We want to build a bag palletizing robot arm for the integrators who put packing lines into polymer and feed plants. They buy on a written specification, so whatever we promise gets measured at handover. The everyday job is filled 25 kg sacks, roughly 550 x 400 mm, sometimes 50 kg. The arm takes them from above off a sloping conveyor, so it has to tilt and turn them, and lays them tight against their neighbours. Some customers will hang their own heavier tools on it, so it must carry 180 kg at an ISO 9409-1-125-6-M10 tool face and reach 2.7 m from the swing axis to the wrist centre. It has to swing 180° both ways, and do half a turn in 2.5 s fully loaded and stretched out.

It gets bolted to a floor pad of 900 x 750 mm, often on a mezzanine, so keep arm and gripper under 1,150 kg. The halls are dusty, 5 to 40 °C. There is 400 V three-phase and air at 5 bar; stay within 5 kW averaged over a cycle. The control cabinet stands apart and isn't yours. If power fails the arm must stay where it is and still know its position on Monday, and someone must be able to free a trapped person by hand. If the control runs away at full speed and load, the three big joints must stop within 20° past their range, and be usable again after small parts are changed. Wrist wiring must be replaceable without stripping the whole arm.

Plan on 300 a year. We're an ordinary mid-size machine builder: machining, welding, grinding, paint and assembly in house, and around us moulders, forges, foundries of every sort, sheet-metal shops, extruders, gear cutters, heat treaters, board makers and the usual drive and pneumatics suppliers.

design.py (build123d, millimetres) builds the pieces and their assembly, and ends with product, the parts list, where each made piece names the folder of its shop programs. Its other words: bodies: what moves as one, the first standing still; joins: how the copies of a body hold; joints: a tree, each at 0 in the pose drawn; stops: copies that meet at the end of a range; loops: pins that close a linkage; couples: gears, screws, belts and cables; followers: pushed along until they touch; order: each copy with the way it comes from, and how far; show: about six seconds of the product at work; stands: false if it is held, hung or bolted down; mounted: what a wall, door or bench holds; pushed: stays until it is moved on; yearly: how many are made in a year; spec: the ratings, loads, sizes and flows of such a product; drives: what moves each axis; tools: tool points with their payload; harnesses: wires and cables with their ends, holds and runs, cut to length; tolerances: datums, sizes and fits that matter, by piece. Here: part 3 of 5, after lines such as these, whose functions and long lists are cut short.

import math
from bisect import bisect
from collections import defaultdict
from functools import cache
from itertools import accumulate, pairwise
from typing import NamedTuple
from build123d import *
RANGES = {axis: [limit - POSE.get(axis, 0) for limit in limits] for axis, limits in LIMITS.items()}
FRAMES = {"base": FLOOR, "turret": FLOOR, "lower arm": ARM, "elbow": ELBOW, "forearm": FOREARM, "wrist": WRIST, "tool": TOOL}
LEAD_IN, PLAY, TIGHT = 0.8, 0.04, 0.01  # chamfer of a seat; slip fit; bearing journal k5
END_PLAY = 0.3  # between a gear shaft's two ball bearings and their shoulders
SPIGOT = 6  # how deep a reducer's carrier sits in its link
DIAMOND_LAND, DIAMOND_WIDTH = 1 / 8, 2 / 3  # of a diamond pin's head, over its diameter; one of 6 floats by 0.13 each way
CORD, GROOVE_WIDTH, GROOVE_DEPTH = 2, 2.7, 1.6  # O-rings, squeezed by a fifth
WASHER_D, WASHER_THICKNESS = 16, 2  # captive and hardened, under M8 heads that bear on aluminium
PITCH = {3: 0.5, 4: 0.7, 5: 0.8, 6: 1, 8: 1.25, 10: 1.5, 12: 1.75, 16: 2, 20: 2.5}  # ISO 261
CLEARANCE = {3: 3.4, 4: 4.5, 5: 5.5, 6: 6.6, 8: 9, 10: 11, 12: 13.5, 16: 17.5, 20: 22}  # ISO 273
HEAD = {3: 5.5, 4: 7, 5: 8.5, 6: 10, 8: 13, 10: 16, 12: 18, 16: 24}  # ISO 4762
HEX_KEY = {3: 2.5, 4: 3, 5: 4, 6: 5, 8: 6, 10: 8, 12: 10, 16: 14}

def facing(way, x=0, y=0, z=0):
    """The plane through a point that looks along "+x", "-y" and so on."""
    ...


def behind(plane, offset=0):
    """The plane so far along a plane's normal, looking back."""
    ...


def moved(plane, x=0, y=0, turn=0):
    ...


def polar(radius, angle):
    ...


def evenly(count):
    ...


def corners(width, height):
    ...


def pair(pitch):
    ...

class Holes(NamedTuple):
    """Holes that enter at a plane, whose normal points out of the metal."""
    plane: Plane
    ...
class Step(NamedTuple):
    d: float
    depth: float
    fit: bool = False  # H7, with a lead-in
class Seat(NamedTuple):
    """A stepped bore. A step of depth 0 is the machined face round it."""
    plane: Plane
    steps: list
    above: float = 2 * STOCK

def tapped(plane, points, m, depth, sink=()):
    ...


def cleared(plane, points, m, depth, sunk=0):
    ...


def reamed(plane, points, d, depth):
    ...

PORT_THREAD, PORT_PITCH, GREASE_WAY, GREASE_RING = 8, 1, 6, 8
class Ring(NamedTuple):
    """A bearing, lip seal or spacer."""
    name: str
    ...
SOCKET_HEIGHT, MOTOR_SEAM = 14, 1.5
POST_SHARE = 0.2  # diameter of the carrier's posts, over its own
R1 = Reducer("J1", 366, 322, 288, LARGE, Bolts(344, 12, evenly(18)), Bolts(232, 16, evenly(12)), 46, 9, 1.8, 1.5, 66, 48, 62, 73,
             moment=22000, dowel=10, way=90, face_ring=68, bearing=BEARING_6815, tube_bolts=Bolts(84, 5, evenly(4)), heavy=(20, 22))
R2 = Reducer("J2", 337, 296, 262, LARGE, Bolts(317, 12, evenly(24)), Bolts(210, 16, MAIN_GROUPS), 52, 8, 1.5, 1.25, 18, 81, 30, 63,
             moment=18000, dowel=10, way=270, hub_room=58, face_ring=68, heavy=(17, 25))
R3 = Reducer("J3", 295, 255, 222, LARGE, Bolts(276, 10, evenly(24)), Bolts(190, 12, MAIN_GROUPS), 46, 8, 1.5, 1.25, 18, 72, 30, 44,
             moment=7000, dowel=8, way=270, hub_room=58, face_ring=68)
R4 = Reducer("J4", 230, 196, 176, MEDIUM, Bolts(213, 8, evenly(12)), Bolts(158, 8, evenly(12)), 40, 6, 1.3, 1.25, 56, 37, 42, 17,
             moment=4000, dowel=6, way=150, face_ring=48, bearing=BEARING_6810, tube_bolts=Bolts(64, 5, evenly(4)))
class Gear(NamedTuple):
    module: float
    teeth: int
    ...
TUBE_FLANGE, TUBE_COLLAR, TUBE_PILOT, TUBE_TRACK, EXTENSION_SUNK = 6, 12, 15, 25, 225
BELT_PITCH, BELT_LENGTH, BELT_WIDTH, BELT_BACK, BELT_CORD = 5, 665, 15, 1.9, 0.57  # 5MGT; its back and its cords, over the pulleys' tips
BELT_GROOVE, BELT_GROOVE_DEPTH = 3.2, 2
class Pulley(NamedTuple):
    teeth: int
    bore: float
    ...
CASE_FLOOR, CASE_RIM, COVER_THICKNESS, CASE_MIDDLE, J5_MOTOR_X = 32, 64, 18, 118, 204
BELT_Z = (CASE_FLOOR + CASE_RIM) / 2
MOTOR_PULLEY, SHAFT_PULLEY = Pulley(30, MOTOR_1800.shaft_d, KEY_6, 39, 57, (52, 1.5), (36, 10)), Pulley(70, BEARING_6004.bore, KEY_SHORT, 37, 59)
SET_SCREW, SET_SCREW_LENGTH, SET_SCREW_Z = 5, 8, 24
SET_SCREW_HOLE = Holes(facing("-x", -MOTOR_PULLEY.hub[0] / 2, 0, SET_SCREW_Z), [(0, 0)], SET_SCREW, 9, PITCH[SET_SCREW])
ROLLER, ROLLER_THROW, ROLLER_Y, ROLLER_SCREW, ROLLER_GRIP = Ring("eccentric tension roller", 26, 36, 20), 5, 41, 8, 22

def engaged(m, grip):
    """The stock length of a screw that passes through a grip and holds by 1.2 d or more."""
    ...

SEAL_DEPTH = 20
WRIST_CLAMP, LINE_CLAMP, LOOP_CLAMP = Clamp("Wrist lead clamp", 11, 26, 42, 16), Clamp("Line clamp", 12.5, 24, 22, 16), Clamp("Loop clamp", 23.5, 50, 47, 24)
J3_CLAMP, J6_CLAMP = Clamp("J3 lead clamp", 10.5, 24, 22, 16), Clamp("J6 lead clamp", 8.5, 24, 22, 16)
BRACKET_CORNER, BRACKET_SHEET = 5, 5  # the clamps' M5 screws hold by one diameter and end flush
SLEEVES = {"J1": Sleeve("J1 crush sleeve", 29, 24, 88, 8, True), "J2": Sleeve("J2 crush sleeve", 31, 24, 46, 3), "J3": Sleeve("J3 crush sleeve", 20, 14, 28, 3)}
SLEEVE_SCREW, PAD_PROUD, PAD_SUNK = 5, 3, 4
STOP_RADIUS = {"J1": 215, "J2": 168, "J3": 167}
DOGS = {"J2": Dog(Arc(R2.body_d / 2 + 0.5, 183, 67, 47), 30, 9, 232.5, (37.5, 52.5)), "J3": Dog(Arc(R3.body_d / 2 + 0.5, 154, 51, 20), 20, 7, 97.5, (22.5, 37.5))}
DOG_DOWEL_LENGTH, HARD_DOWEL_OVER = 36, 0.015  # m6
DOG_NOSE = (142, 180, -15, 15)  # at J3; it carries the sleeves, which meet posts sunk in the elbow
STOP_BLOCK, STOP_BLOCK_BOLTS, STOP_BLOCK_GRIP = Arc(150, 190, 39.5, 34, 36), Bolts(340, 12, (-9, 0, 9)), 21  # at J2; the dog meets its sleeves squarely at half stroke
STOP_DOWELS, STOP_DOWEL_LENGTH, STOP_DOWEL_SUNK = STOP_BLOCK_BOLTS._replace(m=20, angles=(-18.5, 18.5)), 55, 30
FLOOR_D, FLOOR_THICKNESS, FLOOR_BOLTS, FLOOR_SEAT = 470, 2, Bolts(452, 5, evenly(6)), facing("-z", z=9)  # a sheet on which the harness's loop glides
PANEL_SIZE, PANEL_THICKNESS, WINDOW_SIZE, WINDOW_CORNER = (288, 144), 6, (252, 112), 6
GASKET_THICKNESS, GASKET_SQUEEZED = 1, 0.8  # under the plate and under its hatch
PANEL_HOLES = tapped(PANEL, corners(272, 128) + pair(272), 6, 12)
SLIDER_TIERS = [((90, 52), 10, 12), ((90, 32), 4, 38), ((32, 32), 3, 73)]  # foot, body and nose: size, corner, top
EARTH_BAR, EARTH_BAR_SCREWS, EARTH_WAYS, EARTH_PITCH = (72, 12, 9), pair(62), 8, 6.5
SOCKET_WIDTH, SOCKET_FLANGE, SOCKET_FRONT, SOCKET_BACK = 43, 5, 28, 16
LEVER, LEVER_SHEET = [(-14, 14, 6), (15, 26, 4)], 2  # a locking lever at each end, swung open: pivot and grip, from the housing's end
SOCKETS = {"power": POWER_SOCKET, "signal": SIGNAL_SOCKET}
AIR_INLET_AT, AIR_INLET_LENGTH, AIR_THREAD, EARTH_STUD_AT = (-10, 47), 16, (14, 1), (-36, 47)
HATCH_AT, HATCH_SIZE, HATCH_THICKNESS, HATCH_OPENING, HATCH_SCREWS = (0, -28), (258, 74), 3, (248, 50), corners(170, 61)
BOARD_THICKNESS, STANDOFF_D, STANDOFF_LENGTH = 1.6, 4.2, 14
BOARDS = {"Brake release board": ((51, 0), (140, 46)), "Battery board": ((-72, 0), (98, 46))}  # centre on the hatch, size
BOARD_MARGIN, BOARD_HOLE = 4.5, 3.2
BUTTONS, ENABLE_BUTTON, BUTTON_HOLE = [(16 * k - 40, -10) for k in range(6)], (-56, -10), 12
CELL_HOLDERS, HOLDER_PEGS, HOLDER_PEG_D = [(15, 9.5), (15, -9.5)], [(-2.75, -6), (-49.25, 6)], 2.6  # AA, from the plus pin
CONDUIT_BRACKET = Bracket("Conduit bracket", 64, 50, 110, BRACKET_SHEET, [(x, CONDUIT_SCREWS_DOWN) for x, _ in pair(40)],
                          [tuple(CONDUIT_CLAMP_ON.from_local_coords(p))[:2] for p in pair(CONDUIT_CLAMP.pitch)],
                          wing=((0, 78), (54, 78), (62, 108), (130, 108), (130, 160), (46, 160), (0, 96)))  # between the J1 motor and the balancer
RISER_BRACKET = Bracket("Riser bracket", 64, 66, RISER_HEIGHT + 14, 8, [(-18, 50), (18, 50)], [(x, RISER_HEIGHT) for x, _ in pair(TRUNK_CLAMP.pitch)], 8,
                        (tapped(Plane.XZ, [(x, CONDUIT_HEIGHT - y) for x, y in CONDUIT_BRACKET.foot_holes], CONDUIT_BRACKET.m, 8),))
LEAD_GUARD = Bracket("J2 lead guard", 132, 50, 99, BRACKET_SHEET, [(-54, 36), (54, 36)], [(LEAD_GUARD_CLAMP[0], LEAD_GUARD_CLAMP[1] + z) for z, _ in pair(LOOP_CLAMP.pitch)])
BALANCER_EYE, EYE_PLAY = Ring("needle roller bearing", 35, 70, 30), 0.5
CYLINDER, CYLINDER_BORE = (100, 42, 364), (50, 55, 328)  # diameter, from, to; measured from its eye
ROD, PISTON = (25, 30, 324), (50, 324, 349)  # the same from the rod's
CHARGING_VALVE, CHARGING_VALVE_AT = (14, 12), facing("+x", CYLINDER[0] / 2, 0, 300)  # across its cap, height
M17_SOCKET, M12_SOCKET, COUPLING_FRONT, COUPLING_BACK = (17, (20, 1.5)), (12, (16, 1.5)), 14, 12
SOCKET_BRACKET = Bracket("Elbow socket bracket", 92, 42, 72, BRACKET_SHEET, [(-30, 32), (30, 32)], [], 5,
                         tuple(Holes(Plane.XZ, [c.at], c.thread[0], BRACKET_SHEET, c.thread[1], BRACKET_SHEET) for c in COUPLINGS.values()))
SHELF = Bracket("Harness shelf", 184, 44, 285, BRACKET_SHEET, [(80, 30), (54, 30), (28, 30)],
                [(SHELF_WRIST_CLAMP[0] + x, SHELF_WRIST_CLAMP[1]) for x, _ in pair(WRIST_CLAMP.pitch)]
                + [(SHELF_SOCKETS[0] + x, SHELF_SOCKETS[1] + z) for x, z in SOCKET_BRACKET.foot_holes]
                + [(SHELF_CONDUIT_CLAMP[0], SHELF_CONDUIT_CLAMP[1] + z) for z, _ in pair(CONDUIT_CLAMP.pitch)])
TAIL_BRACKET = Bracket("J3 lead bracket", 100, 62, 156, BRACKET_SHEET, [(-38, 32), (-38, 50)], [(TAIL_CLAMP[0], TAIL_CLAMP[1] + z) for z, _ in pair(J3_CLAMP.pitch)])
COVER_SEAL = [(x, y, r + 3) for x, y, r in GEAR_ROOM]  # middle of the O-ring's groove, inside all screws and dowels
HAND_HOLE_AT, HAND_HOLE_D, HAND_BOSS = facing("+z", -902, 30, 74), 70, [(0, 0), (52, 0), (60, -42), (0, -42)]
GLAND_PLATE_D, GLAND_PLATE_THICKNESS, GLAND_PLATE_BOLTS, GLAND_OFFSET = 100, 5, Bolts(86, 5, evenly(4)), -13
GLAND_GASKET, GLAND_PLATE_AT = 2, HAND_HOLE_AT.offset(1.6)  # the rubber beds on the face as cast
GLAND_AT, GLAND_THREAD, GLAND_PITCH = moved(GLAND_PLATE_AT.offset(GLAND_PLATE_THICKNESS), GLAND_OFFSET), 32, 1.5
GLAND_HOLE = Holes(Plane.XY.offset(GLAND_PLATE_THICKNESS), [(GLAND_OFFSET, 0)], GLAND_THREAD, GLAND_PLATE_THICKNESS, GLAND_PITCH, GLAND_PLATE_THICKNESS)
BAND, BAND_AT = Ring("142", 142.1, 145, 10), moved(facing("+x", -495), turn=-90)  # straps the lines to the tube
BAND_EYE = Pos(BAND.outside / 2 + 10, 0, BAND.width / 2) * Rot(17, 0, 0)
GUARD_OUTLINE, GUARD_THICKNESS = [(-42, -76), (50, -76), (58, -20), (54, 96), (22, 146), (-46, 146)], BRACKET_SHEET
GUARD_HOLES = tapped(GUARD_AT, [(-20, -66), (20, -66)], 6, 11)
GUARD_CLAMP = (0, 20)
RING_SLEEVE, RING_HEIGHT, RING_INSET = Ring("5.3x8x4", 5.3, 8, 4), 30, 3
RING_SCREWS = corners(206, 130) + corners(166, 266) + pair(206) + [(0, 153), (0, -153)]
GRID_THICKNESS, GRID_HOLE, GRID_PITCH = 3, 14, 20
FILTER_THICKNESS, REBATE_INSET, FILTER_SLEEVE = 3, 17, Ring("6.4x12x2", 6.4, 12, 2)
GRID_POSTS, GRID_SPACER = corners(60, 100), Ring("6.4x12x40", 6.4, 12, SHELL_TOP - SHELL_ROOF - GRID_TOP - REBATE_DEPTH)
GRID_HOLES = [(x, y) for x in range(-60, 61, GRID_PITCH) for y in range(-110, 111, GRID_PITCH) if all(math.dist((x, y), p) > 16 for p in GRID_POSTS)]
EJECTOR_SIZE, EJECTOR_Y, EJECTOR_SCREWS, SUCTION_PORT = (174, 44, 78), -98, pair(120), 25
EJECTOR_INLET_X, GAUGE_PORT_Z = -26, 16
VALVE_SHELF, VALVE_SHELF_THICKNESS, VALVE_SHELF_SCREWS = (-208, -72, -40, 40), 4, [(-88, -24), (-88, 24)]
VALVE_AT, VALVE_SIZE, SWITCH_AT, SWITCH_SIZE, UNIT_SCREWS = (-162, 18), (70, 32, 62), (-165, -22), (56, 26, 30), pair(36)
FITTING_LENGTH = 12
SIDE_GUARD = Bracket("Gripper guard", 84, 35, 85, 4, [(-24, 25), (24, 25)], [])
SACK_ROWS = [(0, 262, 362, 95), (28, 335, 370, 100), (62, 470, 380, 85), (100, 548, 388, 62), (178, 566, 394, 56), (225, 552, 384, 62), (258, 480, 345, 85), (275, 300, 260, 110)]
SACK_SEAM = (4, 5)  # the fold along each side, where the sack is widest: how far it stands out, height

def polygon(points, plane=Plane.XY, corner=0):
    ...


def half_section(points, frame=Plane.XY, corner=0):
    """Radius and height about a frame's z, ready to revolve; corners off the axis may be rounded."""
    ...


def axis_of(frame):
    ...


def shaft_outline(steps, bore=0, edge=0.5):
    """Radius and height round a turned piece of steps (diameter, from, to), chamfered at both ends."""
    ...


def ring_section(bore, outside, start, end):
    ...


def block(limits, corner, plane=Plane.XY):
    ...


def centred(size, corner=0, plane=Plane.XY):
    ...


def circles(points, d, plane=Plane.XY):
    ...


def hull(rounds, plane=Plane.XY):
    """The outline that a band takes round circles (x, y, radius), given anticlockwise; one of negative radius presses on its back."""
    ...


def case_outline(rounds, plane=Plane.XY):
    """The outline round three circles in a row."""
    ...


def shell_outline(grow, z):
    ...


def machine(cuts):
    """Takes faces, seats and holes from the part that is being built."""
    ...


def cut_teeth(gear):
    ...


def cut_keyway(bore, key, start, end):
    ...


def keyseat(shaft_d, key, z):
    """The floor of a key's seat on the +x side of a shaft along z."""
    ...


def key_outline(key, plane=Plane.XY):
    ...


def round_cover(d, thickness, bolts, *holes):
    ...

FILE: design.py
def make_base_floor():
    return round_cover(FLOOR_D, FLOOR_THICKNESS, FLOOR_BOLTS)


def make_gland_gasket():
    return round_cover(GLAND_PLATE_D, GLAND_GASKET, GLAND_PLATE_BOLTS, Holes(facing("-z"), [(0, 0)], HAND_HOLE_D, GLAND_GASKET))


def make_gland_plate():
    return round_cover(GLAND_PLATE_D, GLAND_PLATE_THICKNESS, GLAND_PLATE_BOLTS, GLAND_HOLE)

def make_support_grid():
    with BuildPart() as grid:
        extrude(shell_outline(-RING_INSET, 0), GRID_THICKNESS)
        extrude(circles(GRID_HOLES, GRID_HOLE) + circles(GRID_POSTS, CLEARANCE[6]) + circles(RING_SCREWS, CLEARANCE[5]), GRID_THICKNESS, mode=Mode.SUBTRACT)
    return grid.part


def make_backing_grid():
    with BuildPart() as grid:
        extrude(shell_outline(-REBATE_INSET - 0.5, 0), GRID_THICKNESS)
        extrude(circles(GRID_HOLES, GRID_HOLE) + circles(GRID_POSTS, CLEARANCE[6]), GRID_THICKNESS, mode=Mode.SUBTRACT)
    return grid.part


def make_filter_fleece():
    with BuildPart() as fleece:
        extrude(shell_outline(-REBATE_INSET - 0.5, 0), FILTER_THICKNESS)
        extrude(circles(GRID_POSTS, FILTER_SLEEVE.outside), FILTER_THICKNESS, mode=Mode.SUBTRACT)
    return fleece.part


def make_valve_shelf():
    with BuildPart() as shelf:
        extrude(block(VALVE_SHELF, 6), VALVE_SHELF_THICKNESS)
        extrude(circles(VALVE_SHELF_SCREWS, CLEARANCE[6]), VALVE_SHELF_THICKNESS, mode=Mode.SUBTRACT)
        for at in (VALVE_AT, SWITCH_AT):
            extrude(circles(UNIT_SCREWS, CLEARANCE[4], moved(Plane.XY, *at)), VALVE_SHELF_THICKNESS, mode=Mode.SUBTRACT)
    return shelf.part


GUARD_THREADS = tapped(moved(Plane.XY.offset(GUARD_THICKNESS), *GUARD_CLAMP), pair(J6_CLAMP.pitch), J6_CLAMP.m, GUARD_THICKNESS)


def make_wrist_motor_guard():
    with BuildPart() as guard:
        extrude(polygon(GUARD_OUTLINE, corner=6), GUARD_THICKNESS)
        extrude(circles(GUARD_HOLES.points, CLEARANCE[6]), GUARD_THICKNESS, mode=Mode.SUBTRACT)
        machine([GUARD_THREADS])
    return guard.part


def board_holes(name):
    length, width = (s - 2 * BOARD_MARGIN for s in BOARDS[name][1])
    return corners(length, width) + [(0, y) for y, _ in pair(width) if length > 120]


PANEL_THREADS = [tapped(moved(Plane.XY.offset(PANEL_THICKNESS), *at), points, 4, PANEL_THICKNESS)
                 for at, points in [(HATCH_AT, HATCH_SCREWS), *((s.at, s.screws) for s in SOCKETS.values())]]
PANEL_THREADS += [Holes(Plane.XY.offset(PANEL_THICKNESS), [AIR_INLET_AT], AIR_THREAD[0], PANEL_THICKNESS, AIR_THREAD[1], PANEL_THICKNESS),
                  tapped(Plane.XY.offset(PANEL_THICKNESS), [EARTH_STUD_AT], 6, PANEL_THICKNESS)]


def make_connector_plate():
    with BuildPart() as plate:
        with BuildSketch():
            RectangleRounded(*PANEL_SIZE, 6)
            with Locations(*PANEL_HOLES.points):
                Circle(CLEARANCE[6] / 2, mode=Mode.SUBTRACT)
            for at, size in [(HATCH_AT, HATCH_OPENING), *((s.at, s.cutout) for s in SOCKETS.values())]:
                with Locations(at):
                    RectangleRounded(*size, 2, mode=Mode.SUBTRACT)
        extrude(amount=PANEL_THICKNESS)
        machine(PANEL_THREADS)
    return plate.part


def make_plate_gasket():
    with BuildPart() as gasket:
        with BuildSketch():
            RectangleRounded(*PANEL_SIZE, 6)
            RectangleRounded(*WINDOW_SIZE, WINDOW_CORNER, mode=Mode.SUBTRACT)
            with Locations(*PANEL_HOLES.points):
                Circle(CLEARANCE[6] / 2, mode=Mode.SUBTRACT)
        extrude(amount=GASKET_THICKNESS)
    return gasket.part


STANDOFF_HOLES = Holes(Plane.XY.offset(HATCH_THICKNESS), [(x + u, y + v) for name, ((x, y), _) in BOARDS.items() for u, v in board_holes(name)], STANDOFF_D, HATCH_THICKNESS)


def make_board_hatch():
    with BuildPart() as hatch:
        with BuildSketch():
            RectangleRounded(*HATCH_SIZE, 5)
            with Locations(*HATCH_SCREWS):
                Circle(CLEARANCE[4] / 2, mode=Mode.SUBTRACT)
            with Locations(BOARDS["Brake release board"][0]), Locations(*BUTTONS, ENABLE_BUTTON):
                Circle(BUTTON_HOLE / 2, mode=Mode.SUBTRACT)
        extrude(amount=HATCH_THICKNESS)
        machine([STANDOFF_HOLES])
    return hatch.part


def make_hatch_membrane():
    with BuildPart() as membrane:
        extrude(centred(HATCH_SIZE, 5), GASKET_THICKNESS)
        extrude(circles(HATCH_SCREWS, CLEARANCE[4]) + circles(STANDOFF_HOLES.points, STANDOFF_D + 0.3), GASKET_THICKNESS, mode=Mode.SUBTRACT)
    return membrane.part


def board(name, *holes):
    with BuildPart() as laminate:
        extrude(centred(BOARDS[name][1]), BOARD_THICKNESS)
        extrude([*circles(board_holes(name), BOARD_HOLE), *holes], BOARD_THICKNESS, mode=Mode.SUBTRACT)
    return laminate.part


def make_brake_release_board():
    return board("Brake release board")


def make_battery_board():
    return board("Battery board", *circles([(x + u, y + v) for x, y in CELL_HOLDERS for u, v in HOLDER_PEGS], HOLDER_PEG_D))


def bracket(b):
    t = b.thickness
    with BuildPart() as angle:
        with BuildSketch(Plane.YZ) as profile:
            Polygon((0, 0), (b.foot, 0), (b.foot, t), (t, t), (t, b.leg), (0, b.leg), align=None)
            fillet(profile.vertices().sort_by_distance((t, t))[0], b.bend_radius)
            fillet(profile.vertices().sort_by_distance((0, 0))[0], b.bend_radius + t)
        extrude(amount=b.width / 2, both=True)
        fillet(angle.edges().filter_by(Axis.Z).group_by(Axis.Y)[-1] + angle.edges().filter_by(Axis.Y).group_by(Axis.Z)[-1], BRACKET_CORNER)
        if b.wing:
            extrude(polygon(b.wing, Plane.XZ, BRACKET_CORNER), -t)
        extrude(circles(b.foot_holes, CLEARANCE[b.m]), t, mode=Mode.SUBTRACT)
        machine(leg_threads(b))
    return angle.part


def leg_threads(b):
    return [tapped(Plane.XZ, b.leg_holes, 5, b.thickness)] * bool(b.leg_holes) + list(b.more_threads)


def make_riser_bracket():
    return bracket(RISER_BRACKET)


def make_conduit_bracket():
    return bracket(CONDUIT_BRACKET)


def make_harness_shelf():
    return bracket(SHELF)


def make_j2_lead_guard():
    return bracket(LEAD_GUARD)


def make_j3_lead_bracket():
    return bracket(TAIL_BRACKET)


def make_elbow_socket_bracket():
    return bracket(SOCKET_BRACKET)


def make_gripper_guard():
    return bracket(SIDE_GUARD)


# ================================================================ stops


def dog_bolts(r):
    count, pitch = DOGS[r.name].screws, 360 / len(r.case_bolts.angles)
    return r.case_bolts._replace(angles=[pitch * (k - count // 2) for k in range(count)])


def dog_dowels(r, turn=0):
    return r.case_bolts._replace(angles=[turn + side * a for a in DOGS[r.name].dowels for side in (1, -1)])


def dog_holes(r):
    """The counterbores are open toward the pin housing."""
    dog, m = DOGS[r.name], r.case_bolts.m
    sunk = dog.arc.height - dog.grip
    return [Holes(Plane.XY.offset(dog.grip), dog_bolts(r).points, CLEARANCE[m], dog.grip, sink=(HEAD[m] + 5, sunk) if sunk else ()),
            reamed(Plane.XY.offset(dog.arc.height), dog_dowels(r).points, m, dog.arc.height)]


def sleeve_threads(*planes):
    return [tapped(plane, [(0, 0)], SLEEVE_SCREW, 8) for plane in planes]


FLANKS = ((1, "+y"), (-1, "-y"))
STOP_BLOCK_HOLES = [cleared(Plane.XY.offset(STOP_BLOCK_GRIP), STOP_BLOCK_BOLTS.points, STOP_BLOCK_BOLTS.m, STOP_BLOCK_GRIP, STOP_BLOCK.height - STOP_BLOCK_GRIP),
                    reamed(Plane.XY.offset(STOP_BLOCK.height), STOP_DOWELS.points, STOP_DOWELS.m, STOP_BLOCK.height)]
BLOCK_SLEEVES = sleeve_threads(*(Plane(Rot(0, 0, side * STOP_BLOCK.half) * facing(way, STOP_RADIUS["J2"], -side * STOP_BLOCK.back, STOP_BLOCK.height / 2).location) for side, way in FLANKS))
NOSE_SLEEVES = sleeve_threads(*(facing(way, STOP_RADIUS["J3"], side * DOG_NOSE[3], DOGS["J3"].arc.height / 2) for side, way in FLANKS))


def arc_outline(arc):
    apex = Vector(arc.back / math.sin(math.radians(arc.half)), 0)
    with BuildSketch(mode=Mode.PRIVATE) as outline:
        Polygon(apex, *(apex + Vector(polar(2 * arc.outer, side * arc.half)) for side in (-1, 0, 1)), align=None)
        Circle(arc.outer, mode=Mode.INTERSECT)
        Circle(arc.inner, mode=Mode.SUBTRACT)
        fillet(outline.vertices().filter_by(lambda v: abs(v.Y) > 1), 2)
    return outline.face()


def arc_block(arc, holes):
    with BuildPart() as piece:
        extrude(arc_outline(arc), arc.height)
        machine(holes)
    return piece.part


def make_j2_stop_dog():
    return arc_block(DOGS["J2"].arc, dog_holes(R2))


def make_j2_stop_block():
    return arc_block(STOP_BLOCK, [*STOP_BLOCK_HOLES, *BLOCK_SLEEVES])


def j3_dog_outline():
    with BuildSketch(mode=Mode.PRIVATE) as outline:
        add([arc_outline(DOGS["J3"].arc), block(DOG_NOSE, 0)])
        fillet(outline.vertices().filter_by(lambda v: 1 < abs(v.Y) < DOG_NOSE[3] + 1), 3)
    return outline.face()


def make_j3_stop_dog():
    with BuildPart() as dog:
        extrude(j3_dog_outline(), DOGS["J3"].arc.height)
        machine(dog_holes(R3) + NOSE_SLEEVES)
    return dog.part


def make_swing_stop():
    with BuildPart() as slider:
        for size, corner, top in SLIDER_TIERS:
            extrude(centred(size, corner), top)
    return slider.part


def crush_sleeve(s):
    with BuildPart() as sleeve:
        revolve(half_section(shaft_outline([(s.outside, 0, s.length)], SLEEVE_SCREW if s.tapped else CLEARANCE[SLEEVE_SCREW])), Axis.Z)
        extrude(circles([(0, 0)], s.bore, Plane.XY.offset(s.floor)), s.length, mode=Mode.SUBTRACT)
    return sleeve.part


def make_j1_crush_sleeve():
    return crush_sleeve(SLEEVES["J1"])


def make_j2_crush_sleeve():
    return crush_sleeve(SLEEVES["J2"])


def make_j3_crush_sleeve():
    return crush_sleeve(SLEEVES["J3"])


# ================================================================ bought units: cycloidal reducer


def groove(d, z):
    """An O-ring's groove in a spigot."""
    return ring_section(d - 2 * GROOVE_DEPTH, d + 1, z - GROOVE_WIDTH / 2, z + GROOVE_WIDTH / 2)


def face_groove(bore, z, way):
    """An O-ring's groove in a face."""
    return ring_section(bore + CORD - GROOVE_WIDTH, bore + CORD + GROOVE_WIDTH, z, z + way * GROOVE_DEPTH)


def discs_end(r):
    return r.stack.face + 2 * r.stack.disc + 3


def posts(r):
    return [polar(0.32 * r.carrier_d, a) for a in evenly(3)]


def carrier_threads(r):
    return [tapped(facing("-z"), b.points, b.m, round(1.8 * b.m) + 2) for b in (r.carrier_bolts, r.tube_bolts) if b]


def make_pin_housing(r):
    s, bore = r.stack, r.race[0]
    with BuildPart() as case:
        steps = [(r.body_d - PLAY, SPIGOT + 2, s.flange_from), (r.flange_d, s.flange_from, s.flange_to), (r.body_d - PLAY, s.flange_to, s.length)]
        revolve(half_section(shaft_outline(steps, bore)), Axis.Z)
        revolve(ring_section(r.carrier_d, bore + 1, s.face, discs_end(r)), Axis.Z)
        pins = [polar(r.carrier_d / 2, 360 * k / r.pins) for k in range(r.pins)]
        extrude(circles(pins, r.pin_d, Plane.XY.offset(s.face + 0.5)), 2 * s.disc + 2)
        revolve(groove(r.body_d, s.flange_to + 5), Axis.Z, mode=Mode.SUBTRACT)
        machine([cleared(Plane.XY.offset(s.flange_to), r.case_bolts.points, r.case_bolts.m, s.flange_to - s.flange_from),
                 reamed(Plane.XY.offset(s.flange_to), r.case_bolts.dowel_at, r.dowel, r.dowel)])
        if r.name in DOGS:
            machine([reamed(facing("-z", z=s.flange_from), dog_dowels(r, -DOGS[r.name].angle).points, r.case_bolts.m, DOG_DOWEL_LENGTH / 2)])
    return case.part


def make_carrier(r):
    s, (bore, section, width) = r.stack, r.race
    journal = bore - 2 * section - PLAY
    with BuildPart() as carrier:
        revolve(half_section(shaft_outline([(r.carrier_d - PLAY, 0, s.face - width), (journal, s.face - width, s.face)], r.bore)), Axis.Z)
        extrude(circles(posts(r), POST_SHARE * r.carrier_d, Plane.XY.offset(s.face)), discs_end(r) - s.face)
        revolve(half_section(shaft_outline([(journal, discs_end(r), discs_end(r) + width), (r.carrier_d, discs_end(r) + width, s.length)], r.bore)), Axis.Z)
        extrude(circles(r.cranks, r.crank_bearing.outside, Plane.XY.offset(s.face / 2)), s.length, mode=Mode.SUBTRACT)
        revolve(groove(r.carrier_d, SPIGOT / 2), Axis.Z, mode=Mode.SUBTRACT)
        if r.hub_room:
            extrude(circles([(0, 0)], r.hub_room), s.face - 2, mode=Mode.SUBTRACT)
        if r.bearing:
            machine([Seat(Plane.XY.offset(s.length), [Step(r.bearing.outside, r.bearing.width, True), Step(r.bearing.outside - 6, r.bearing.width + 2)], 0)])
        if r.face_ring:
            revolve(face_groove(r.face_ring, 0, 1), Axis.Z, mode=Mode.SUBTRACT)
        if r.way:
            extrude(circles([r.way_at], GREASE_WAY), s.face, mode=Mode.SUBTRACT)
        if r.way and r.face_ring:
            mouth = moved(Plane.XY, *r.way_at)
            revolve(mouth * face_groove(GREASE_RING, 0, 1), axis_of(mouth), mode=Mode.SUBTRACT)
        machine([*carrier_threads(r), reamed(facing("-z"), r.carrier_bolts.dowel_at, r.dowel, r.dowel)])
    return carrier.part


def make_cycloid_disc(r):
    """Drawn with its throw along +y; turned over, it is the second disc."""
    lobes, points = r.pins - 1, []
    for k in range(8 * lobes):
        t = 360 * k / (8 * lobes)
        pin = Vector(polar(r.carrier_d / 2, t)) - Vector(polar(r.throw, r.pins * t + 90))
        outward = (Vector(polar(r.carrier_d / 2, t)) - Vector(polar(r.throw * r.pins, r.pins * t + 90))).normalized()
        points.append(pin - outward * (r.pin_d / 2 + 0.2))
    flanks = [Edge.make_three_point_arc(*(points[(k + i) % len(points)] for i in range(3))) for k in range(0, len(points), 2)]
    with BuildPart() as disc:
        extrude(Face(Wire(flanks)), r.stack.disc / 2, both=True)
        swing = 2 * r.throw + 1
        holes = circles(r.cranks, r.needle_bearing.outside) + circles(posts(r), POST_SHARE * r.carrier_d + swing) + circles([(0, 0)], r.bore + swing)
        extrude(holes, r.stack.disc, both=True, mode=Mode.SUBTRACT)
    return disc.part


def make_crankshaft(r):
    """With its gear and two eccentrics, half a turn apart."""
    s = r.stack
    gear = Gear(r.module, r.crank_teeth, s.length + 2, s.length + 2 + s.gear)
    with BuildPart() as crank:
        revolve(half_section(shaft_outline([(r.crank_bearing.bore - PLAY, s.face / 2, gear.start), (gear.tip, gear.start, gear.end)], edge=0.3)), Axis.Z)
        cut_teeth(gear)
        for side, z in ((1, s.face + 0.1), (-1, s.face + s.disc + 1.5)):
            extrude(circles([(0, side * r.throw)], r.needle_bearing.bore - PLAY, Plane.XY.offset(z)), s.disc + 1.4)
    return crank.part


def make_ring(bore, outside, width):
    with BuildPart() as ring:
        revolve(ring_section(bore, outside, 0, width), Axis.Z)
    return ring.part


def make_main_bearing(r):
    bore, section, width = r.race
    return make_ring(bore - 2 * section, bore, width)


def make_crank_bearing(r):
    """Races and rollers as one ring"""
    return make_ring(*r.crank_bearing[1:])


def make_needle_bearing(r):
    """Its cup is pressed into the disc; cup and needles as one ring"""
    b = r.needle_bearing
    return make_ring(b.bore, b.outside + 2 * TIGHT, b.width)


def make_main_seal(r):
    return make_lip_seal(Ring("", r.carrier_d, r.race[0], 3.5))


def make_lip_seal(s):
    r0, r1, skin = s.bore / 2, s.outside / 2, s.width / 4
    with BuildPart() as seal:
        revolve(half_section([(r0 + skin / 2, 0), (r1, 0), (r1, s.width), (r1 - skin, s.width), (r1 - skin, skin), (r0 + 1.5 * skin, skin),
                              (r0 + skin, 3.5 * skin), (r0, 3.5 * skin), (r0, 2.5 * skin)]), Axis.Z)
    return seal.part


def make_inner_ring(b):
    """With the row of balls as a bead"""
    with BuildPart() as ring:
        revolve(ring_section(b.bore, b.race, 0, b.width), Axis.Z)
        with Locations((0, 0, b.width / 2)):
            Torus(b.race / 2 + 1, b.width / 4)
    return ring.part


def make_outer_ring(b):
    with BuildPart() as ring:
        revolve(ring_section(b.race + 2, b.outside, 0, b.width), Axis.Z)
        with Locations((0, 0, b.width / 2)):
            Torus(b.race / 2 + 1, b.width / 4 + PLAY / 2, mode=Mode.SUBTRACT)
    return ring.part


# ================================================================ bought units: servo motor


def motor_inside(m):
    """The bore of the case, and where stator, rear bearing, brake and encoder begin and end"""
    body = m.length - m.cap[1]
    return 0.8 * m.side, (-0.62 * body, -m.flange - 12), (-0.72 * body, -0.72 * body + m.flange), (-body + 6, -0.78 * body), (-m.length + 12, -body)


def make_motor_case(m):
    body, (bore, _, bearing, _, _) = m.length - m.cap[1], motor_inside(m)
    with BuildPart() as case:
        with BuildSketch():
            Rectangle(m.side, m.side)
            Circle(m.bolts.circle / 2 + 1.4 * m.bolts.m, mode=Mode.INTERSECT)
            with Locations(*m.bolts.points):
                Circle(CLEARANCE[m.bolts.m] / 2, mode=Mode.SUBTRACT)
        extrude(amount=-m.flange)
        with BuildSketch(Plane.XY.offset(-m.flange)):
            Rectangle(m.side - 2, m.side - 2)
            relief = HEAD[m.bolts.m] / 2 + 3  # lets a driver reach each screw
            with Locations(*corners(*[2 * (m.bolts.points[0][0] + relief)] * 2)):
                RectangleRounded(4 * relief, 4 * relief, relief, mode=Mode.SUBTRACT)
        extrude(amount=m.flange - body)
        for z in (-2 * m.flange, m.flange - body):  # seams of the two end shields
            with BuildSketch(Plane.XY.offset(z)):
                Rectangle(m.side, m.side)
                Rectangle(m.side - 4, m.side - 4, mode=Mode.SUBTRACT)
            extrude(amount=-MOTOR_SEAM, mode=Mode.SUBTRACT)
        extrude(circles(corners(0.86 * m.side, 0.46 * m.side), m.bolts.m, Plane.XY.offset(-body)), -m.bolts.m / 2)  # heads of the tie screws
        extrude(circles([(0, 0)], m.cap[0], Plane.XY.offset(-body)), -m.cap[1])
        fillet(case.edges().group_by(Axis.Z)[0], 8)
        extrude(circles([(0, 0)], m.pilot - PLAY), 4)
        for at, size in m.sockets:
            extrude(circles([(0, 0)], size, facing("+x", m.side / 2 - 2, 0, -at)), SOCKET_HEIGHT + 2)
        room = [(m.cap[0] - 6, -m.length + 6, -body), (m.shaft_d + 2, -body, -body + 6), (bore, -body + 6, bearing[0]), (2 * m.shaft_d, *bearing),
                (bore, bearing[1], -m.flange - 2), (2 * m.shaft_d, -m.flange - 2, -2), (m.shaft_d + 0.2, -2, 5)]
        revolve(half_section(shaft_outline(room)), Axis.Z, mode=Mode.SUBTRACT)
        revolve(groove(m.pilot, 2.2), Axis.Z, mode=Mode.SUBTRACT)
    return case.part


def make_motor_stator(m):
    bore, stator, *_ = motor_inside(m)
    with BuildPart() as stack:
        revolve(ring_section(0.5 * m.side + 2, bore, *stator), Axis.Z)
        slots = [polar(0.32 * m.side, a) for a in evenly(12)]
        extrude(circles(slots, 0.08 * m.side, Plane.XY.offset(stator[0])), stator[1] - stator[0], mode=Mode.SUBTRACT)
    return stack.part


def shaft_thread(m):
    return tapped(Plane.XY.offset(m.shaft_length), [(0, 0)], m.end_thread, 3 * m.end_thread)


def make_motor_rotor(m):
    _, stator, bearing, _, encoder = motor_inside(m)
    d = m.shaft_d - PLAY / 2
    steps = [(10 - PLAY, encoder[0] + 2, encoder[1]), (d, encoder[1], bearing[1]), (d + 6, bearing[1], stator[0]), (0.5 * m.side, *stator),
             (d + 6, stator[1], -m.flange - 2), (d, -m.flange - 2, m.shaft_length)]
    with BuildPart() as rotor:
        revolve(half_section(shaft_outline(steps)), Axis.Z)
        extrude(key_outline(m.key, keyseat(m.shaft_d, m.key, m.key_at)), m.key.height, mode=Mode.SUBTRACT)
        machine([shaft_thread(m)])
    return rotor.part


def make_motor_bearing(m):
    return make_ring(m.shaft_d + PLAY / 2, 2 * m.shaft_d, m.flange)


def make_motor_brake(m):
    bore, _, _, brake, _ = motor_inside(m)
    with BuildPart() as magnet:
        revolve(ring_section(m.shaft_d + 1, bore, *brake), Axis.Z)
        revolve(ring_section(0.7 * bore, bore, brake[1] - 9, brake[1] - 5), Axis.Z, mode=Mode.SUBTRACT)
    return magnet.part


def make_motor_encoder(m):
    with BuildPart() as encoder:
        revolve(half_section(shaft_outline([(56, *motor_inside(m)[4])], 10, 2)), Axis.Z)
    return encoder.part


# ================================================================ other bought parts


def hexagon(across, z=0):
    return polygon([polar(across / math.sqrt(3), a) for a in evenly(6)], Plane.XY.offset(z))


def make_screw(m, length):
    with BuildPart() as screw:
        revolve(half_section(shaft_outline([(m, -length, 0), (HEAD[m], 0, m)], edge=min(m / 10, 0.6))), Axis.Z)
        extrude(hexagon(HEX_KEY[m], m), -0.55 * m, mode=Mode.SUBTRACT)
    return screw.part


def make_washer_screw(m, length):
    with BuildPart() as screw:
        top = WASHER_THICKNESS + m
        revolve(half_section(shaft_outline([(m, WASHER_THICKNESS - length, 0), (WASHER_D, 0, WASHER_THICKNESS), (HEAD[m], WASHER_THICKNESS, top)])), Axis.Z)
        extrude(hexagon(HEX_KEY[m], top), -0.55 * m, mode=Mode.SUBTRACT)
    return screw.part


def make_earth_screw():
    """With its captive washer, whose teeth are left off"""
    with BuildPart() as screw:
        revolve(half_section(shaft_outline([(6, -7, 0), (11, 0, 1), (HEAD[6], 1, 7)])), Axis.Z)
        extrude(hexagon(HEX_KEY[6], 7), -3, mode=Mode.SUBTRACT)
    return screw.part


def make_earth_bar():
    length, width, height = EARTH_BAR
    ways = [(EARTH_PITCH * (k - (EARTH_WAYS - 1) / 2), 0) for k in range(EARTH_WAYS)]
    with BuildPart() as bar:
        extrude(centred(EARTH_BAR), height)
        extrude(circles(ways, 5, Plane.XY.offset(height)), 3)  # terminal screws
        extrude(circles(ways, 5, facing("+y", 0, width / 2, height / 2)), 2 - width, mode=Mode.SUBTRACT)
        extrude(circles(EARTH_BAR_SCREWS, CLEARANCE[5]), height, mode=Mode.SUBTRACT)
    return bar.part


def make_stop_pad(s):
    with BuildPart() as pad:
        revolve(half_section(shaft_outline([(s.bore - 0.1, -PAD_SUNK, 0), (s.bore + 5, 0, PAD_PROUD)])), Axis.Z)
    return pad.part


def make_pulley(p):
    with BuildPart() as pulley:
        with BuildSketch(Plane.XY.offset(p.start)):
            Circle(p.tip / 2)
            with PolarLocations(p.tip / 2 - BELT_GROOVE_DEPTH + BELT_GROOVE / 2, p.teeth):
                Circle(BELT_GROOVE / 2, mode=Mode.SUBTRACT)
        extrude(amount=p.end - p.start)
        if p.flange:
            (d, thickness), (hub_d, hub_from) = p.flange, p.hub
            extrude([circles([(0, 0)], d, Plane.XY.offset(z))[0] for z in (p.start - thickness, p.end)], thickness)
            extrude(circles([(0, 0)], hub_d, Plane.XY.offset(hub_from)), p.start - hub_from)
        extrude(circles([(0, 0)], p.bore), CASE_RIM, mode=Mode.SUBTRACT)
        cut_keyway(p.bore, p.key, 0, CASE_RIM)
        machine([SET_SCREW_HOLE] * bool(p.hub))
    return pulley.part


def make_set_screw():
    with BuildPart() as screw:
        revolve(half_section(shaft_outline([(SET_SCREW, -SET_SCREW_LENGTH, 0)])), Axis.Z)
        extrude(hexagon(SET_SCREW / 2), -3, mode=Mode.SUBTRACT)
    return screw.part


def belt_outline(grow):
    """So far outside the pulleys' tips."""
    return hull([(0, 0, SHAFT_PULLEY.tip / 2 + grow), (J5_MOTOR_X, 0, MOTOR_PULLEY.tip / 2 + grow), (CASE_MIDDLE, ROLLER_Y, grow - BELT_BACK - ROLLER.outside / 2)])


def make_j5_belt():
    """Its teeth are left off"""
    with BuildPart() as belt:
        extrude(belt_outline(BELT_BACK) - belt_outline(0), BELT_WIDTH / 2, both=True)
    return belt.part


def make_roller_hub():
    """The roller's sealed ball bearing is drawn as part of it"""
    foot = BELT_Z - CASE_FLOOR - ROLLER.width / 2 - END_PLAY
    with BuildPart() as hub:
        revolve(half_section(shaft_outline([(ROLLER.bore + 4, 0, foot), (ROLLER.bore - PLAY, foot, ROLLER_GRIP)])), Axis.Z)
        with Locations((0, 0, BELT_Z - CASE_FLOOR)):
            Torus(ROLLER.bore / 2, 2)
        extrude(circles([(ROLLER_THROW, 0)], CLEARANCE[ROLLER_SCREW]), ROLLER_GRIP, mode=Mode.SUBTRACT)
        extrude(Pos(-6, 0) * hexagon(5, ROLLER_GRIP), -6, mode=Mode.SUBTRACT)
    return hub.part


def make_tension_roller():
    with BuildPart() as roller:
        revolve(half_section(shaft_outline([(ROLLER.outside, -ROLLER.width / 2, ROLLER.width / 2)], ROLLER.bore)), Axis.Z)
        Torus(ROLLER.bore / 2, 2 + PLAY, mode=Mode.SUBTRACT)
    return roller.part


def make_blanking_plug():
    with BuildPart() as plug:
        revolve(half_section(shaft_outline([(GLAND_THREAD, -9, 0), (GLAND_THREAD + 5, 0, 4)], edge=1)), Axis.Z)
        extrude(hexagon(8, 4), -6, mode=Mode.SUBTRACT)
    return plug.part


def balancer_eye():
    """Its sealed needle bearing is drawn as part of it"""
    with BuildPart() as eye:
        with BuildSketch(Plane.XZ):
            Circle(BALANCER_EYE.outside / 2)
            Rectangle(CYLINDER_BORE[0], CYLINDER[1], align=(Align.CENTER, Align.MIN))
            Circle(BALANCER_EYE.bore / 2, mode=Mode.SUBTRACT)
        extrude(amount=BALANCER_EYE.width / 2, both=True)
    return eye.part


def make_balancer_cylinder():
    with BuildPart() as cylinder:
        add(balancer_eye())
        revolve(half_section(shaft_outline([CYLINDER], edge=6)), Axis.Z)
        extrude(CHARGING_VALVE_AT * hexagon(CHARGING_VALVE[0], -1), CHARGING_VALVE[1] + 1)
        revolve(ring_section(0, *CYLINDER_BORE), Axis.Z, mode=Mode.SUBTRACT)
        revolve(ring_section(0, ROD[0], CYLINDER_BORE[2], CYLINDER[2]), Axis.Z, mode=Mode.SUBTRACT)
    return cylinder.part


def make_balancer_rod():
    with BuildPart() as rod:
        add(balancer_eye())
        revolve(half_section(shaft_outline([(d - 2 * PLAY, start, end) for d, start, end in (ROD, PISTON)])), Axis.Z)
    return rod.part


def make_dowel(d, length):
    with BuildPart() as pin:
        revolve(half_section(shaft_outline([(d, 0, length)], edge=d / 10)), Axis.Z)
    return pin.part


def make_diamond_pin(d, length):
    """The lower half is pressed in. The head bears on two lands, along y, and leaves its distance from a spigot or a round dowel free."""
    land, width = DIAMOND_LAND * d / 2, DIAMOND_WIDTH * d / 2
    with BuildPart() as pin:
        revolve(half_section(shaft_outline([(d + HARD_DOWEL_OVER, 0, length / 2), (d - PLAY, length / 2, length)], edge=d / 10)), Axis.Z)
        with BuildSketch(Plane.XY.offset(length / 2)):
            Circle(d)
            Polygon((width, 0), (land, d / 2), (-land, d / 2), (-width, 0), (-land, -d / 2), (land, -d / 2), align=None, mode=Mode.SUBTRACT)
        extrude(amount=length / 2, mode=Mode.SUBTRACT)
    return pin.part


def make_o_ring(bore):
    with BuildPart() as ring:
        Torus((bore + CORD) / 2, CORD / 2)
    return ring.part


def make_key(key):
    with BuildPart() as feather:
        extrude(key_outline(key), key.height)
    return feather.part


def make_grease_nipple():
    with BuildPart() as nipple:
        revolve(half_section(shaft_outline([(PORT_THREAD, -6, 0), (4.5, 0, 8), (6.5, 8, 12)], edge=1)), Axis.Z)
        extrude(hexagon(10), 4)
    return nipple.part


def make_grease_plug():
    with BuildPart() as plug:
        revolve(half_section(shaft_outline([(PORT_THREAD, -8, 0)])), Axis.Z)
        extrude(hexagon(4), -4, mode=Mode.SUBTRACT)
    return plug.part


def make_tube_grommet(c):
    """Keeps the harness off a cable tube's edge; its rib is 0.6 larger than the tube's bore, and the lip seal passes over its collar."""
    d = c.tube_bore
    with BuildPart() as grommet:
        revolve(half_section(shaft_outline([(d, -10, -7), (d + 0.6, -7, -4), (d, -4, 0), (d + 3, 0, 1.5)], d - 3)), Axis.Z)
    return grommet.part


def make_tube_extension(c):
    with BuildPart() as tube:
        revolve(half_section(shaft_outline([(c.tube_bore + 2 * PLAY, -EXTENSION_SUNK, c.extension)], c.tube_bore - 3)), Axis.Z)
    return tube.part


def make_cover_seal():
    way_round = case_outline(COVER_SEAL).outer_wire()
    with BuildPart() as ring:
        sweep(circles([(0, 0)], CORD, Plane(way_round @ 0, z_dir=way_round % 0)), way_round)
    return ring.part


def make_clamp(c):
    with BuildPart() as clamp:
        with BuildSketch(Plane.XZ):
            with Locations((0, c.height / 2)):
                RectangleRounded(c.pitch + 14, c.height, 2)
                Circle(c.bore / 2, mode=Mode.SUBTRACT)
                Rectangle(c.pitch, 2, align=(Align.MIN, Align.CENTER), mode=Mode.SUBTRACT)
        extrude(amount=c.thickness / 2, both=True)
        machine([cleared(Plane.XY.offset(c.grip), pair(c.pitch), c.m, c.grip, c.height - c.grip)])
    return clamp.part


def make_band_clamp():
    with BuildPart() as band:
        revolve(ring_section(BAND.bore, BAND.outside, 0, BAND.width), Axis.Z)
        extrude(block((BAND.bore / 2 + 0.2, BAND_EYE.position.X + 9, -11, 11), 1), BAND.width)
        with Locations(BAND_EYE):
            Cylinder(LINE_CLAMP.bore / 2, 2 * BAND.width, mode=Mode.SUBTRACT)
    return band.part


def make_cable_gland():
    with BuildPart() as gland:
        extrude(hexagon(36), 6)
        revolve(half_section(shaft_outline([(GLAND_THREAD, -9, 0), (33, 0, 16)], edge=1.5)), Axis.Z)
        extrude(circles([(0, 0)], WRIST_CLAMP.bore), 20, both=True, mode=Mode.SUBTRACT)
    return gland.part


def make_base_socket(s):
    with BuildPart() as socket:
        extrude(centred((s.pitch + 10, SOCKET_WIDTH), 4), SOCKET_FLANGE)
        extrude(centred((s.pitch - 10, SOCKET_WIDTH), 5), SOCKET_FRONT)
        extrude(centred([side - 1 for side in s.cutout], 3), -SOCKET_BACK)
        extrude(centred(s.cutout, 3, Plane.XY.offset(SOCKET_FRONT)), -12, mode=Mode.SUBTRACT)
        extrude(circles(s.screws, CLEARANCE[4]), SOCKET_FLANGE, mode=Mode.SUBTRACT)
        for side in (-1, 1):
            lever = [(side * (s.pitch / 2 - 5 + x), z, r) for x, z, r in LEVER]
            for y in (SOCKET_WIDTH / 2, -SOCKET_WIDTH / 2 - LEVER_SHEET):
                extrude(hull(lever, Plane.XZ.offset(y)), LEVER_SHEET)
            extrude(circles([lever[1][:2]], 6, Plane.XZ), SOCKET_WIDTH / 2, both=True)
    return socket.part


def make_panel_socket(size, thread):
    with BuildPart() as socket:
        extrude(hexagon(thread[0] + 2), 4)
        revolve(half_section(shaft_outline([(thread[0], -COUPLING_BACK, 0), (size, 0, COUPLING_FRONT)])), Axis.Z)
    return socket.part


def make_air_inlet():
    with BuildPart() as union:
        extrude(hexagon(17), 5)
        revolve(half_section(shaft_outline([(AIR_THREAD[0], -AIR_INLET_LENGTH, 0), (15, 0, AIR_INLET_LENGTH)])), Axis.Z)
        extrude(circles([(0, 0)], 6), AIR_INLET_LENGTH, both=True, mode=Mode.SUBTRACT)
    return union.part


EJECTOR_THREADS = tapped(facing("-z"), EJECTOR_SCREWS, 6, 12)

UNIT_THREADS = tapped(Plane.XY, UNIT_SCREWS, 4, 8)


def make_ejector():
    length, width, height = EJECTOR_SIZE
    with BuildPart() as ejector:
        extrude(centred(EJECTOR_SIZE, 4), height)
        chamfer(ejector.edges().group_by(Axis.Z)[-1], 2)
        front = facing("-y", 0, -width / 2, height / 2)
        extrude(circles(pair(116), 16, front), -width / 2, mode=Mode.SUBTRACT)  # exhausts
        extrude(circles([(0, 29), (0, -29)], 12, front) + circles(corners(76, 44), 5, front), -6, mode=Mode.SUBTRACT)
        extrude(circles([(0, 0)], 20, facing("+x", z=height / 2)), length / 2 - 12, both=True, mode=Mode.SUBTRACT)  # nozzle chamber
        extrude(circles([(0, 0)], SUCTION_PORT), height / 2, mode=Mode.SUBTRACT)
        extrude(circles([(EJECTOR_INLET_X, 0)], 15, Plane.XY.offset(height)), FITTING_LENGTH)
        extrude(circles([(EJECTOR_INLET_X, 0)], 6, Plane.XY.offset(height / 2)), height, mode=Mode.SUBTRACT)
        extrude(circles([(0, 0)], 12, facing("-x", -length / 2, 0, GAUGE_PORT_Z)), FITTING_LENGTH)  # G1/8 gauge port with its fitting
        revolve(face_groove(SUCTION_PORT + 5, 0, 1), Axis.Z, mode=Mode.SUBTRACT)
        machine([EJECTOR_THREADS])
    return ejector.part


def make_shelf_unit(size, taps):
    """The valve or the vacuum switch, hanging under z = 0 with its fittings and socket."""
    with BuildPart() as unit:
        extrude(centred(size, 3), -size[2])
        for plane in taps.values():
            extrude(circles([(0, 0)], 12, plane), -FITTING_LENGTH)
        machine([UNIT_THREADS])
    return unit.part


def make_sack():
    with BuildPart() as sack:
        loft([centred((length, width), corner, Plane.XY.offset(-depth)) for depth, length, width, corner in SACK_ROWS])
        (depth, length, width, corner), (proud, height) = max(SACK_ROWS, key=lambda row: row[2]), SACK_SEAM
        extrude(centred((length - 2 * corner - 10, width + 2 * proud), proud, Plane.XY.offset(-depth)), height / 2, both=True)
    return sack.part


# ================================================================ where each copy sits, what it moves with, and when it is fitted

PIECES, PLACES, BODIES = {}, defaultdict(list), defaultdict(list, {link: [] for link in FRAMES})
JOINS, JOINTS, LOOPS, STOPS, COUPLES, BENCH = [], [], [], [], [], []
BLUE, BLACK, DARK = "#0a55c8 paint", "#24252d paint", "#30343c paint"
GREY = "#66707f paint"
IRON, GEAR_STEEL, SHEET, PLATE, ALUMINIUM = "ductile iron", "case-hardening steel 16MnCr5", "steel DC01", "mild steel S235", "aluminium 6061-T6"
STRONG_PLATE, TOUGH_STEEL = "structural steel S355", "alloy steel 42CrMo4"
Z = lambda height: Pos(0, 0, height)
OVER = Rot(180, 0, 0)


def on(link, plane):
    return FRAMES[link] * plane.location


def point(place, x=0, y=0, z=0):
    return list((place * Pos(x, y, z)).position)


def way(place, x=0, y=0, z=1):
    return list(((place * Pos(x, y, z)).position - place.position).normalized())


def copy_of(name, body, place):
    PLACES[name].append(place)
    BODIES[body].append(f"{name}-{len(PLACES[name])}")
    return BODIES[body][-1]


def threads(cuts):
    return [{"male": False, "d": c.d, "pitch": c.pitch, "from": point(c.plane.location, *p), "to": point(c.plane.location, *p, -c.depth)}
            for c in cuts if isinstance(c, Holes) and c.pitch for p in c.points]


def stud(d, pitch, length):
    return [{"male": True, "d": d, "pitch": pitch, "from": [0, 0, 0], "to": [0, 0, -length]}]


def made(name, material, finish, body, place):
    PIECES[name] = {"folder": name.lower().replace(" ", "_"), "material": material, "finish": finish}
    return copy_of(name, body, place)


def bought(name, what, body, place, **more):
    PIECES[name] = {"bought": what, **more}
    return copy_of(name, body, place)


def put(copies, place, side=1, travel=60):
    """A step: the copies come along a frame's z, from its positive or negative side."""
    return {"put": [copies] if isinstance(copies, str) else copies, "from": way(place, z=side), "travel": travel}


def bench(name, first, *steps):
    BENCH.append({"group": name, "steps": [{"put": [first] if isinstance(first, str) else first}, *steps]})
    return "@" + name


def screws(body, place, points, m, grip=0, length=0):
    """The step that drives grade 12.9 cap screws, wetted with threadlocker, whose heads bear on a frame's z = 0."""
    length = length or engaged(m, grip)
    return put([bought(f"Screw M{m}x{length}", f"ISO4762 M{m}x{length}", body, place * Pos(*p), finish="blackened steel") for p in points], place, travel=length + 45)


def washer_screws(link, holes):
    """On the forearm's aluminium: a preload of 22 kN bears with 160 MPa."""
    at, look = on(link, holes.plane), {"material": TOUGH_STEEL, "finish": "blackened steel", "threads": stud(8, PITCH[8], 30 - WASHER_THICKNESS)}
    return put([bought("Washer screw", "cap screw M8x30, 12.9, with a captive hardened washer, ISO 10644", link, at * Pos(*p), **look) for p in holes.points], at, travel=75)


def from_the_side(step, place, points):
    """The same screws one by one, each brought in toward the middle before it is driven."""
    return [{"put": [screw], "path": [[45 * v for v in step["from"]], [250 * v for v in way(place, *p, 0)]]} for screw, p in zip(step["put"], points)]


def o_ring(bore, body, place):
    return bought(f"O ring {bore:g}", f"ORING {bore:g}x{CORD}", body, place, material="rubber NBR")


def spigot_ring(d, body, place):
    """The step that stretches an O-ring into its groove in a spigot."""
    return put(o_ring(round(d - 2 * GROOVE_DEPTH, 1), body, place), place, travel=100)


def lip_seal(seal, body, place, housing):
    ring = bought(f"Lip seal {seal.bore}", f"shaft seal DIN 3760 A {seal.name}", body, place, material="rubber FKM", finish="brown rubber")
    JOINS.append([ring, housing, "press"])
    return ring


def ball_bearing(b, shaft, turning, standing, place):
    what = f"deep-groove ball bearing {b.name}, {b.bore}x{b.outside}x{b.width}, sealed and greased for life"
    rings = [bought(f"Bearing {b.name} {ring} ring", what, body, place, material="bearing steel 100Cr6", finish="steel") for ring, body in (("inner", turning), ("outer", standing))]
    JOINS.append([rings[0], shaft, "press"])
    return rings


def feather_key(key, body, place, shaft):
    size = f"{key.width}x{key.height}x{key.length}"
    feather = bought(f"Key {size}", f"parallel key DIN 6885 A {size}", body, place, material="steel C45", finish="steel")
    JOINS.append([feather, shaft, "press"])
    return put(feather, place, travel=20)


def hinge(name, fixed, moving, place, **more):
    JOINTS.append({"name": name, "type": "hinge", "on": fixed, "moves": moving, "at": point(place), "axis": way(place), **more})


def couple(follows, drive, ratio, follower, driver, **more):
    COUPLES.append({"follows": follows, "drive": drive, "ratio": ratio, "between": [follower, driver], **more})


def meshing(turn, teeth, toward, other_teeth):
    """How far a gear is turned that meshes with a turned one and lies in a given direction from it."""
    return toward + 180 + (180 + (toward - turn) * teeth) / other_teeth


class Fitted(NamedTuple):
    group: str
    crank: str
    sun_turn: float


def fit_reducer(r, carrier_link, frame, case_link, turned=0):
    """The reducer's parts, with the pin housing turned so far against the carrier."""
    s, at, unit = r.stack, on(carrier_link, frame), f"{r.name} reducer"
    what = f"{'hollow ' * bool(r.bearing)}two-stage cycloidal reducer, size {r.flange_d}, h7 spigots, {r.pins} pins, taper-roller main bearings for {r.moment} N m, backlash under 1 arc-minute"
    what += ", flange pilot-drilled for a stop dog's four dowels" * (r.name in DOGS)

    def part(name, share, body, place, finish="steel", material="bearing steel 100Cr6"):
        return bought(f"{unit} {name}", what, body, place, material=material, finish=finish, grams=round(1000 * r.kg * share))

    case_at, crank_turn, sense = at * Rot(0, 0, turned), r.pins * turned, -1 if r is R4 else 1
    case, carrier = part("pin housing", 0.25, case_link, case_at, BLACK if r is R1 else BLUE), part("carrier", 0.44, carrier_link, at)
    PIECES[f"{unit} carrier"]["threads"] = threads(carrier_threads(r))
    parts = [case, carrier, part("main seal", 0.001, case_link, case_at * Z(SPIGOT + 2), "brown rubber", "rubber FKM")]
    bearing_share, crank_share = (0.034, 0.016) if r is R1 else (0.025, 0.022)
    parts += [part("main bearing", bearing_share, case_link, case_at * Z(z)) for z in (s.face - r.race[2], discs_end(r))]
    cranks = []
    for k, centre in enumerate(r.cranks, 1):
        body = f"{r.name} crank {k}"
        cranks.append(part("crankshaft", crank_share, body, at * Pos(*centre) * Rot(0, 0, crank_turn)))
        parts += [part("crank bearing", 0.001, carrier_link, at * Pos(*centre, z)) for z in (s.face / 2, s.length - r.crank_bearing.width)]
        hinge(body, carrier_link, body, at * Pos(*centre, s.face))
    for k, side in ((1, 1), (2, -1)):
        body, orbit = f"{r.name} disc {k}", at * Pos(*polar(side * r.throw, crank_turn + 90), s.face + k * (s.disc + 1) - s.disc / 2)
        parts.append(part("cycloid disc", 0.09, body, orbit * Rot(90 - 90 * side, 0, 0)))
        hinge(body, f"{r.name} crank 1", body, orbit * Pos(*r.cranks[0]), range=sorted(-sense * r.pins * limit for limit in RANGES[r.name]))
        couple(body, r.name, -sense * r.pins, parts[-1], case if sense > 0 else carrier, unit=True)
        needles = [part("needle bearing", 0.001, body, orbit * Pos(*centre, -s.disc / 2)) for centre in r.cranks]
        JOINS.extend([needle, parts[-1], "press"] for needle in needles)
        parts += needles
    for k, (crank, needle) in enumerate(zip(cranks, needles), 1):
        couple(f"{r.name} crank {k}", f"{r.name} disc 2", -1, crank, needle, unit=True)
    rings = [spigot_ring(r.carrier_d, carrier_link, at * Z(SPIGOT / 2) * OVER), spigot_ring(r.body_d, case_link, at * Z(s.flange_to + 5))]
    if r.face_ring:
        rings.append(put(o_ring(r.face_ring, carrier_link, at * Z(GROOVE_DEPTH - CORD / 2)), at, -1))
    if r.way and r.face_ring:
        rings.append(put(o_ring(GREASE_RING, carrier_link, at * Pos(*r.way_at, GROOVE_DEPTH - CORD / 2)), at, -1))
    pins = [diamond_pin(r.dowel, 2 * r.dowel, carrier_link, at * Z(r.dowel) * OVER, *r.carrier_bolts.dowel_at, carrier),
            diamond_pin(r.dowel, 2 * r.dowel, case_link, case_at * Z(s.flange_to - r.dowel), *r.case_bolts.dowel_at, case)]
    return Fitted(bench(unit, parts + cranks, *rings, *pins), cranks[0], meshing(crank_turn, r.crank_teeth, 180, r.sun))


def carrier_screws(r, link, holes):
    return screws(link, on(link, holes.plane), holes.points, r.carrier_bolts.m, holes.depth - SPIGOT - 1)


def case_screws(r, link, frame):
    """The ring of screws through a pin housing's flange; longer ones also hold its stop dog down."""
    bolts, at, grip = r.case_bolts, on(link, frame) * Z(r.stack.flange_from), r.stack.flange_to - r.stack.flange_from
    steps, free = [], set(bolts.angles)
    if dog := DOGS.get(r.name):
        dog_at = at * Rot(0, 0, dog.angle) * OVER
        piece = made(f"{r.name} stop dog", TOUGH_STEEL, BLUE, link, dog_at)
        steps += [dowels(bolts.m, DOG_DOWEL_LENGTH, link, dog_at * Z(-DOG_DOWEL_LENGTH / 2), dog_dowels(r).points, f"{r.name} reducer pin housing-1", hardened=True),
                  put(with_sleeves("J3 dog", piece, SLEEVES["J3"], link, dog_at, NOSE_SLEEVES) if r is R3 else piece, dog_at),
                  screws(link, dog_at * Z(dog.grip), dog_bolts(r).points, bolts.m, grip + dog.grip)]
        free -= {(dog.angle + a) % 360 for a in dog_bolts(r).angles}
    return [*steps, screws(link, at * OVER, [polar(bolts.circle / 2, -a) for a in sorted(free)], bolts.m, grip)]


MOTORS = {}  # axis: motor, place, case, rotor, pinion


def pulley(name, p, body, place, **more):
    what = f"timing pulley 5MGT, {p.teeth} teeth, for a belt of {BELT_WIDTH}{', flanged' * bool(p.flange)}, bore {p.bore} H7 with keyway"
    return bought(name, what, body, place, material="steel C45", finish="blackened steel", **more)


def fit_motor(axis, m, p, link, plane, sockets_toward, turn, housing=None):
    """The steps that key a pinion or pulley to its motor and bolt both to a link, through a lip seal if a housing is named."""
    at, body = on(link, plane), f"{axis} motor"
    case_at, rotor_at = at * Rot(0, 0, sockets_toward), at * Rot(0, 0, turn)
    what = f"AC servo {m.name.replace('Motor', 'motor')} 400 V, {m.torque} N m at {m.amps} A, to {m.top_rpm} rpm, flange {m.side}, with shaft seal, 24 V brake of {m.brake} N m and 17-bit absolute encoder"
    part = lambda name, share, finish, place, carried=link: bought(f"{m.name} {name}", what, carried, place, material="steel C45", finish=finish, grams=round(1000 * m.kg * share))
    case, rotor = part("case", 0.32, "#1e2129 paint", case_at), part("rotor", 0.25, "steel", rotor_at, body)
    PIECES[f"{m.name} rotor"]["threads"] = threads([shaft_thread(m)])
    inside = [part("stator", 0.26, "copper", case_at), part("brake", 0.13, "zinc steel", case_at), part("encoder", 0.01, "green plastic", case_at)]
    inside += [part("bearing", 0.015, "steel", case_at * Z(z)) for z in (-m.flange - 2, motor_inside(m)[2][0])]
    if isinstance(p, Pulley):
        gear, reach = pulley("J5 motor pulley", p, body, rotor_at, threads=threads([SET_SCREW_HOLE])), p.end
        screw_at = rotor_at * facing("-x", -m.shaft_d / 2 - SET_SCREW_LENGTH, 0, SET_SCREW_Z).location
        fixing = put(bought("Set screw", f"set screw ISO 4029 M{SET_SCREW}x{SET_SCREW_LENGTH}, with threadlocker", body, screw_at, material=TOUGH_STEEL, finish="blackened steel",
                            threads=stud(SET_SCREW, PITCH[SET_SCREW], SET_SCREW_LENGTH)), screw_at)
    else:
        gear, reach = made(p.name, GEAR_STEEL, "steel", body, rotor_at), p.gear.end
        fixing = screws(body, rotor_at * Z(reach), [(0, 0)], m.end_thread, length=p.screw_length)
    hinge(body, link, body, at)
    MOTORS[axis] = m, case_at, case, rotor, gear
    group = bench(f"{axis} drive", [case, rotor, *inside], spigot_ring(m.pilot, link, at * Z(2.2)),
                  feather_key(m.key, body, rotor_at * keyseat(m.shaft_d, m.key, m.key_at).location, rotor), put(gear, at, travel=m.shaft_length), fixing)
    seal = [put(lip_seal(m.seal, link, at * Z(SEAL_DEPTH - m.seal.width), housing), at, -1)] if housing else []
    return [*seal, put(group, at, -1, reach + 60), screws(link, at * Z(-m.flange) * OVER, m.bolts.points, m.bolts.m, m.flange)]


def fit_input(r, fitted, m, p, link, plane, sockets_toward, housing):
    """A motor whose gear is the reducer's sun."""
    steps = fit_motor(r.name, m, p, link, behind(plane), sockets_toward, fitted.sun_turn, housing)
    couple(f"{r.name} motor", f"{r.name} crank 1", -r.crank_teeth / r.sun, MOTORS[r.name][-1], fitted.crank)
    return steps
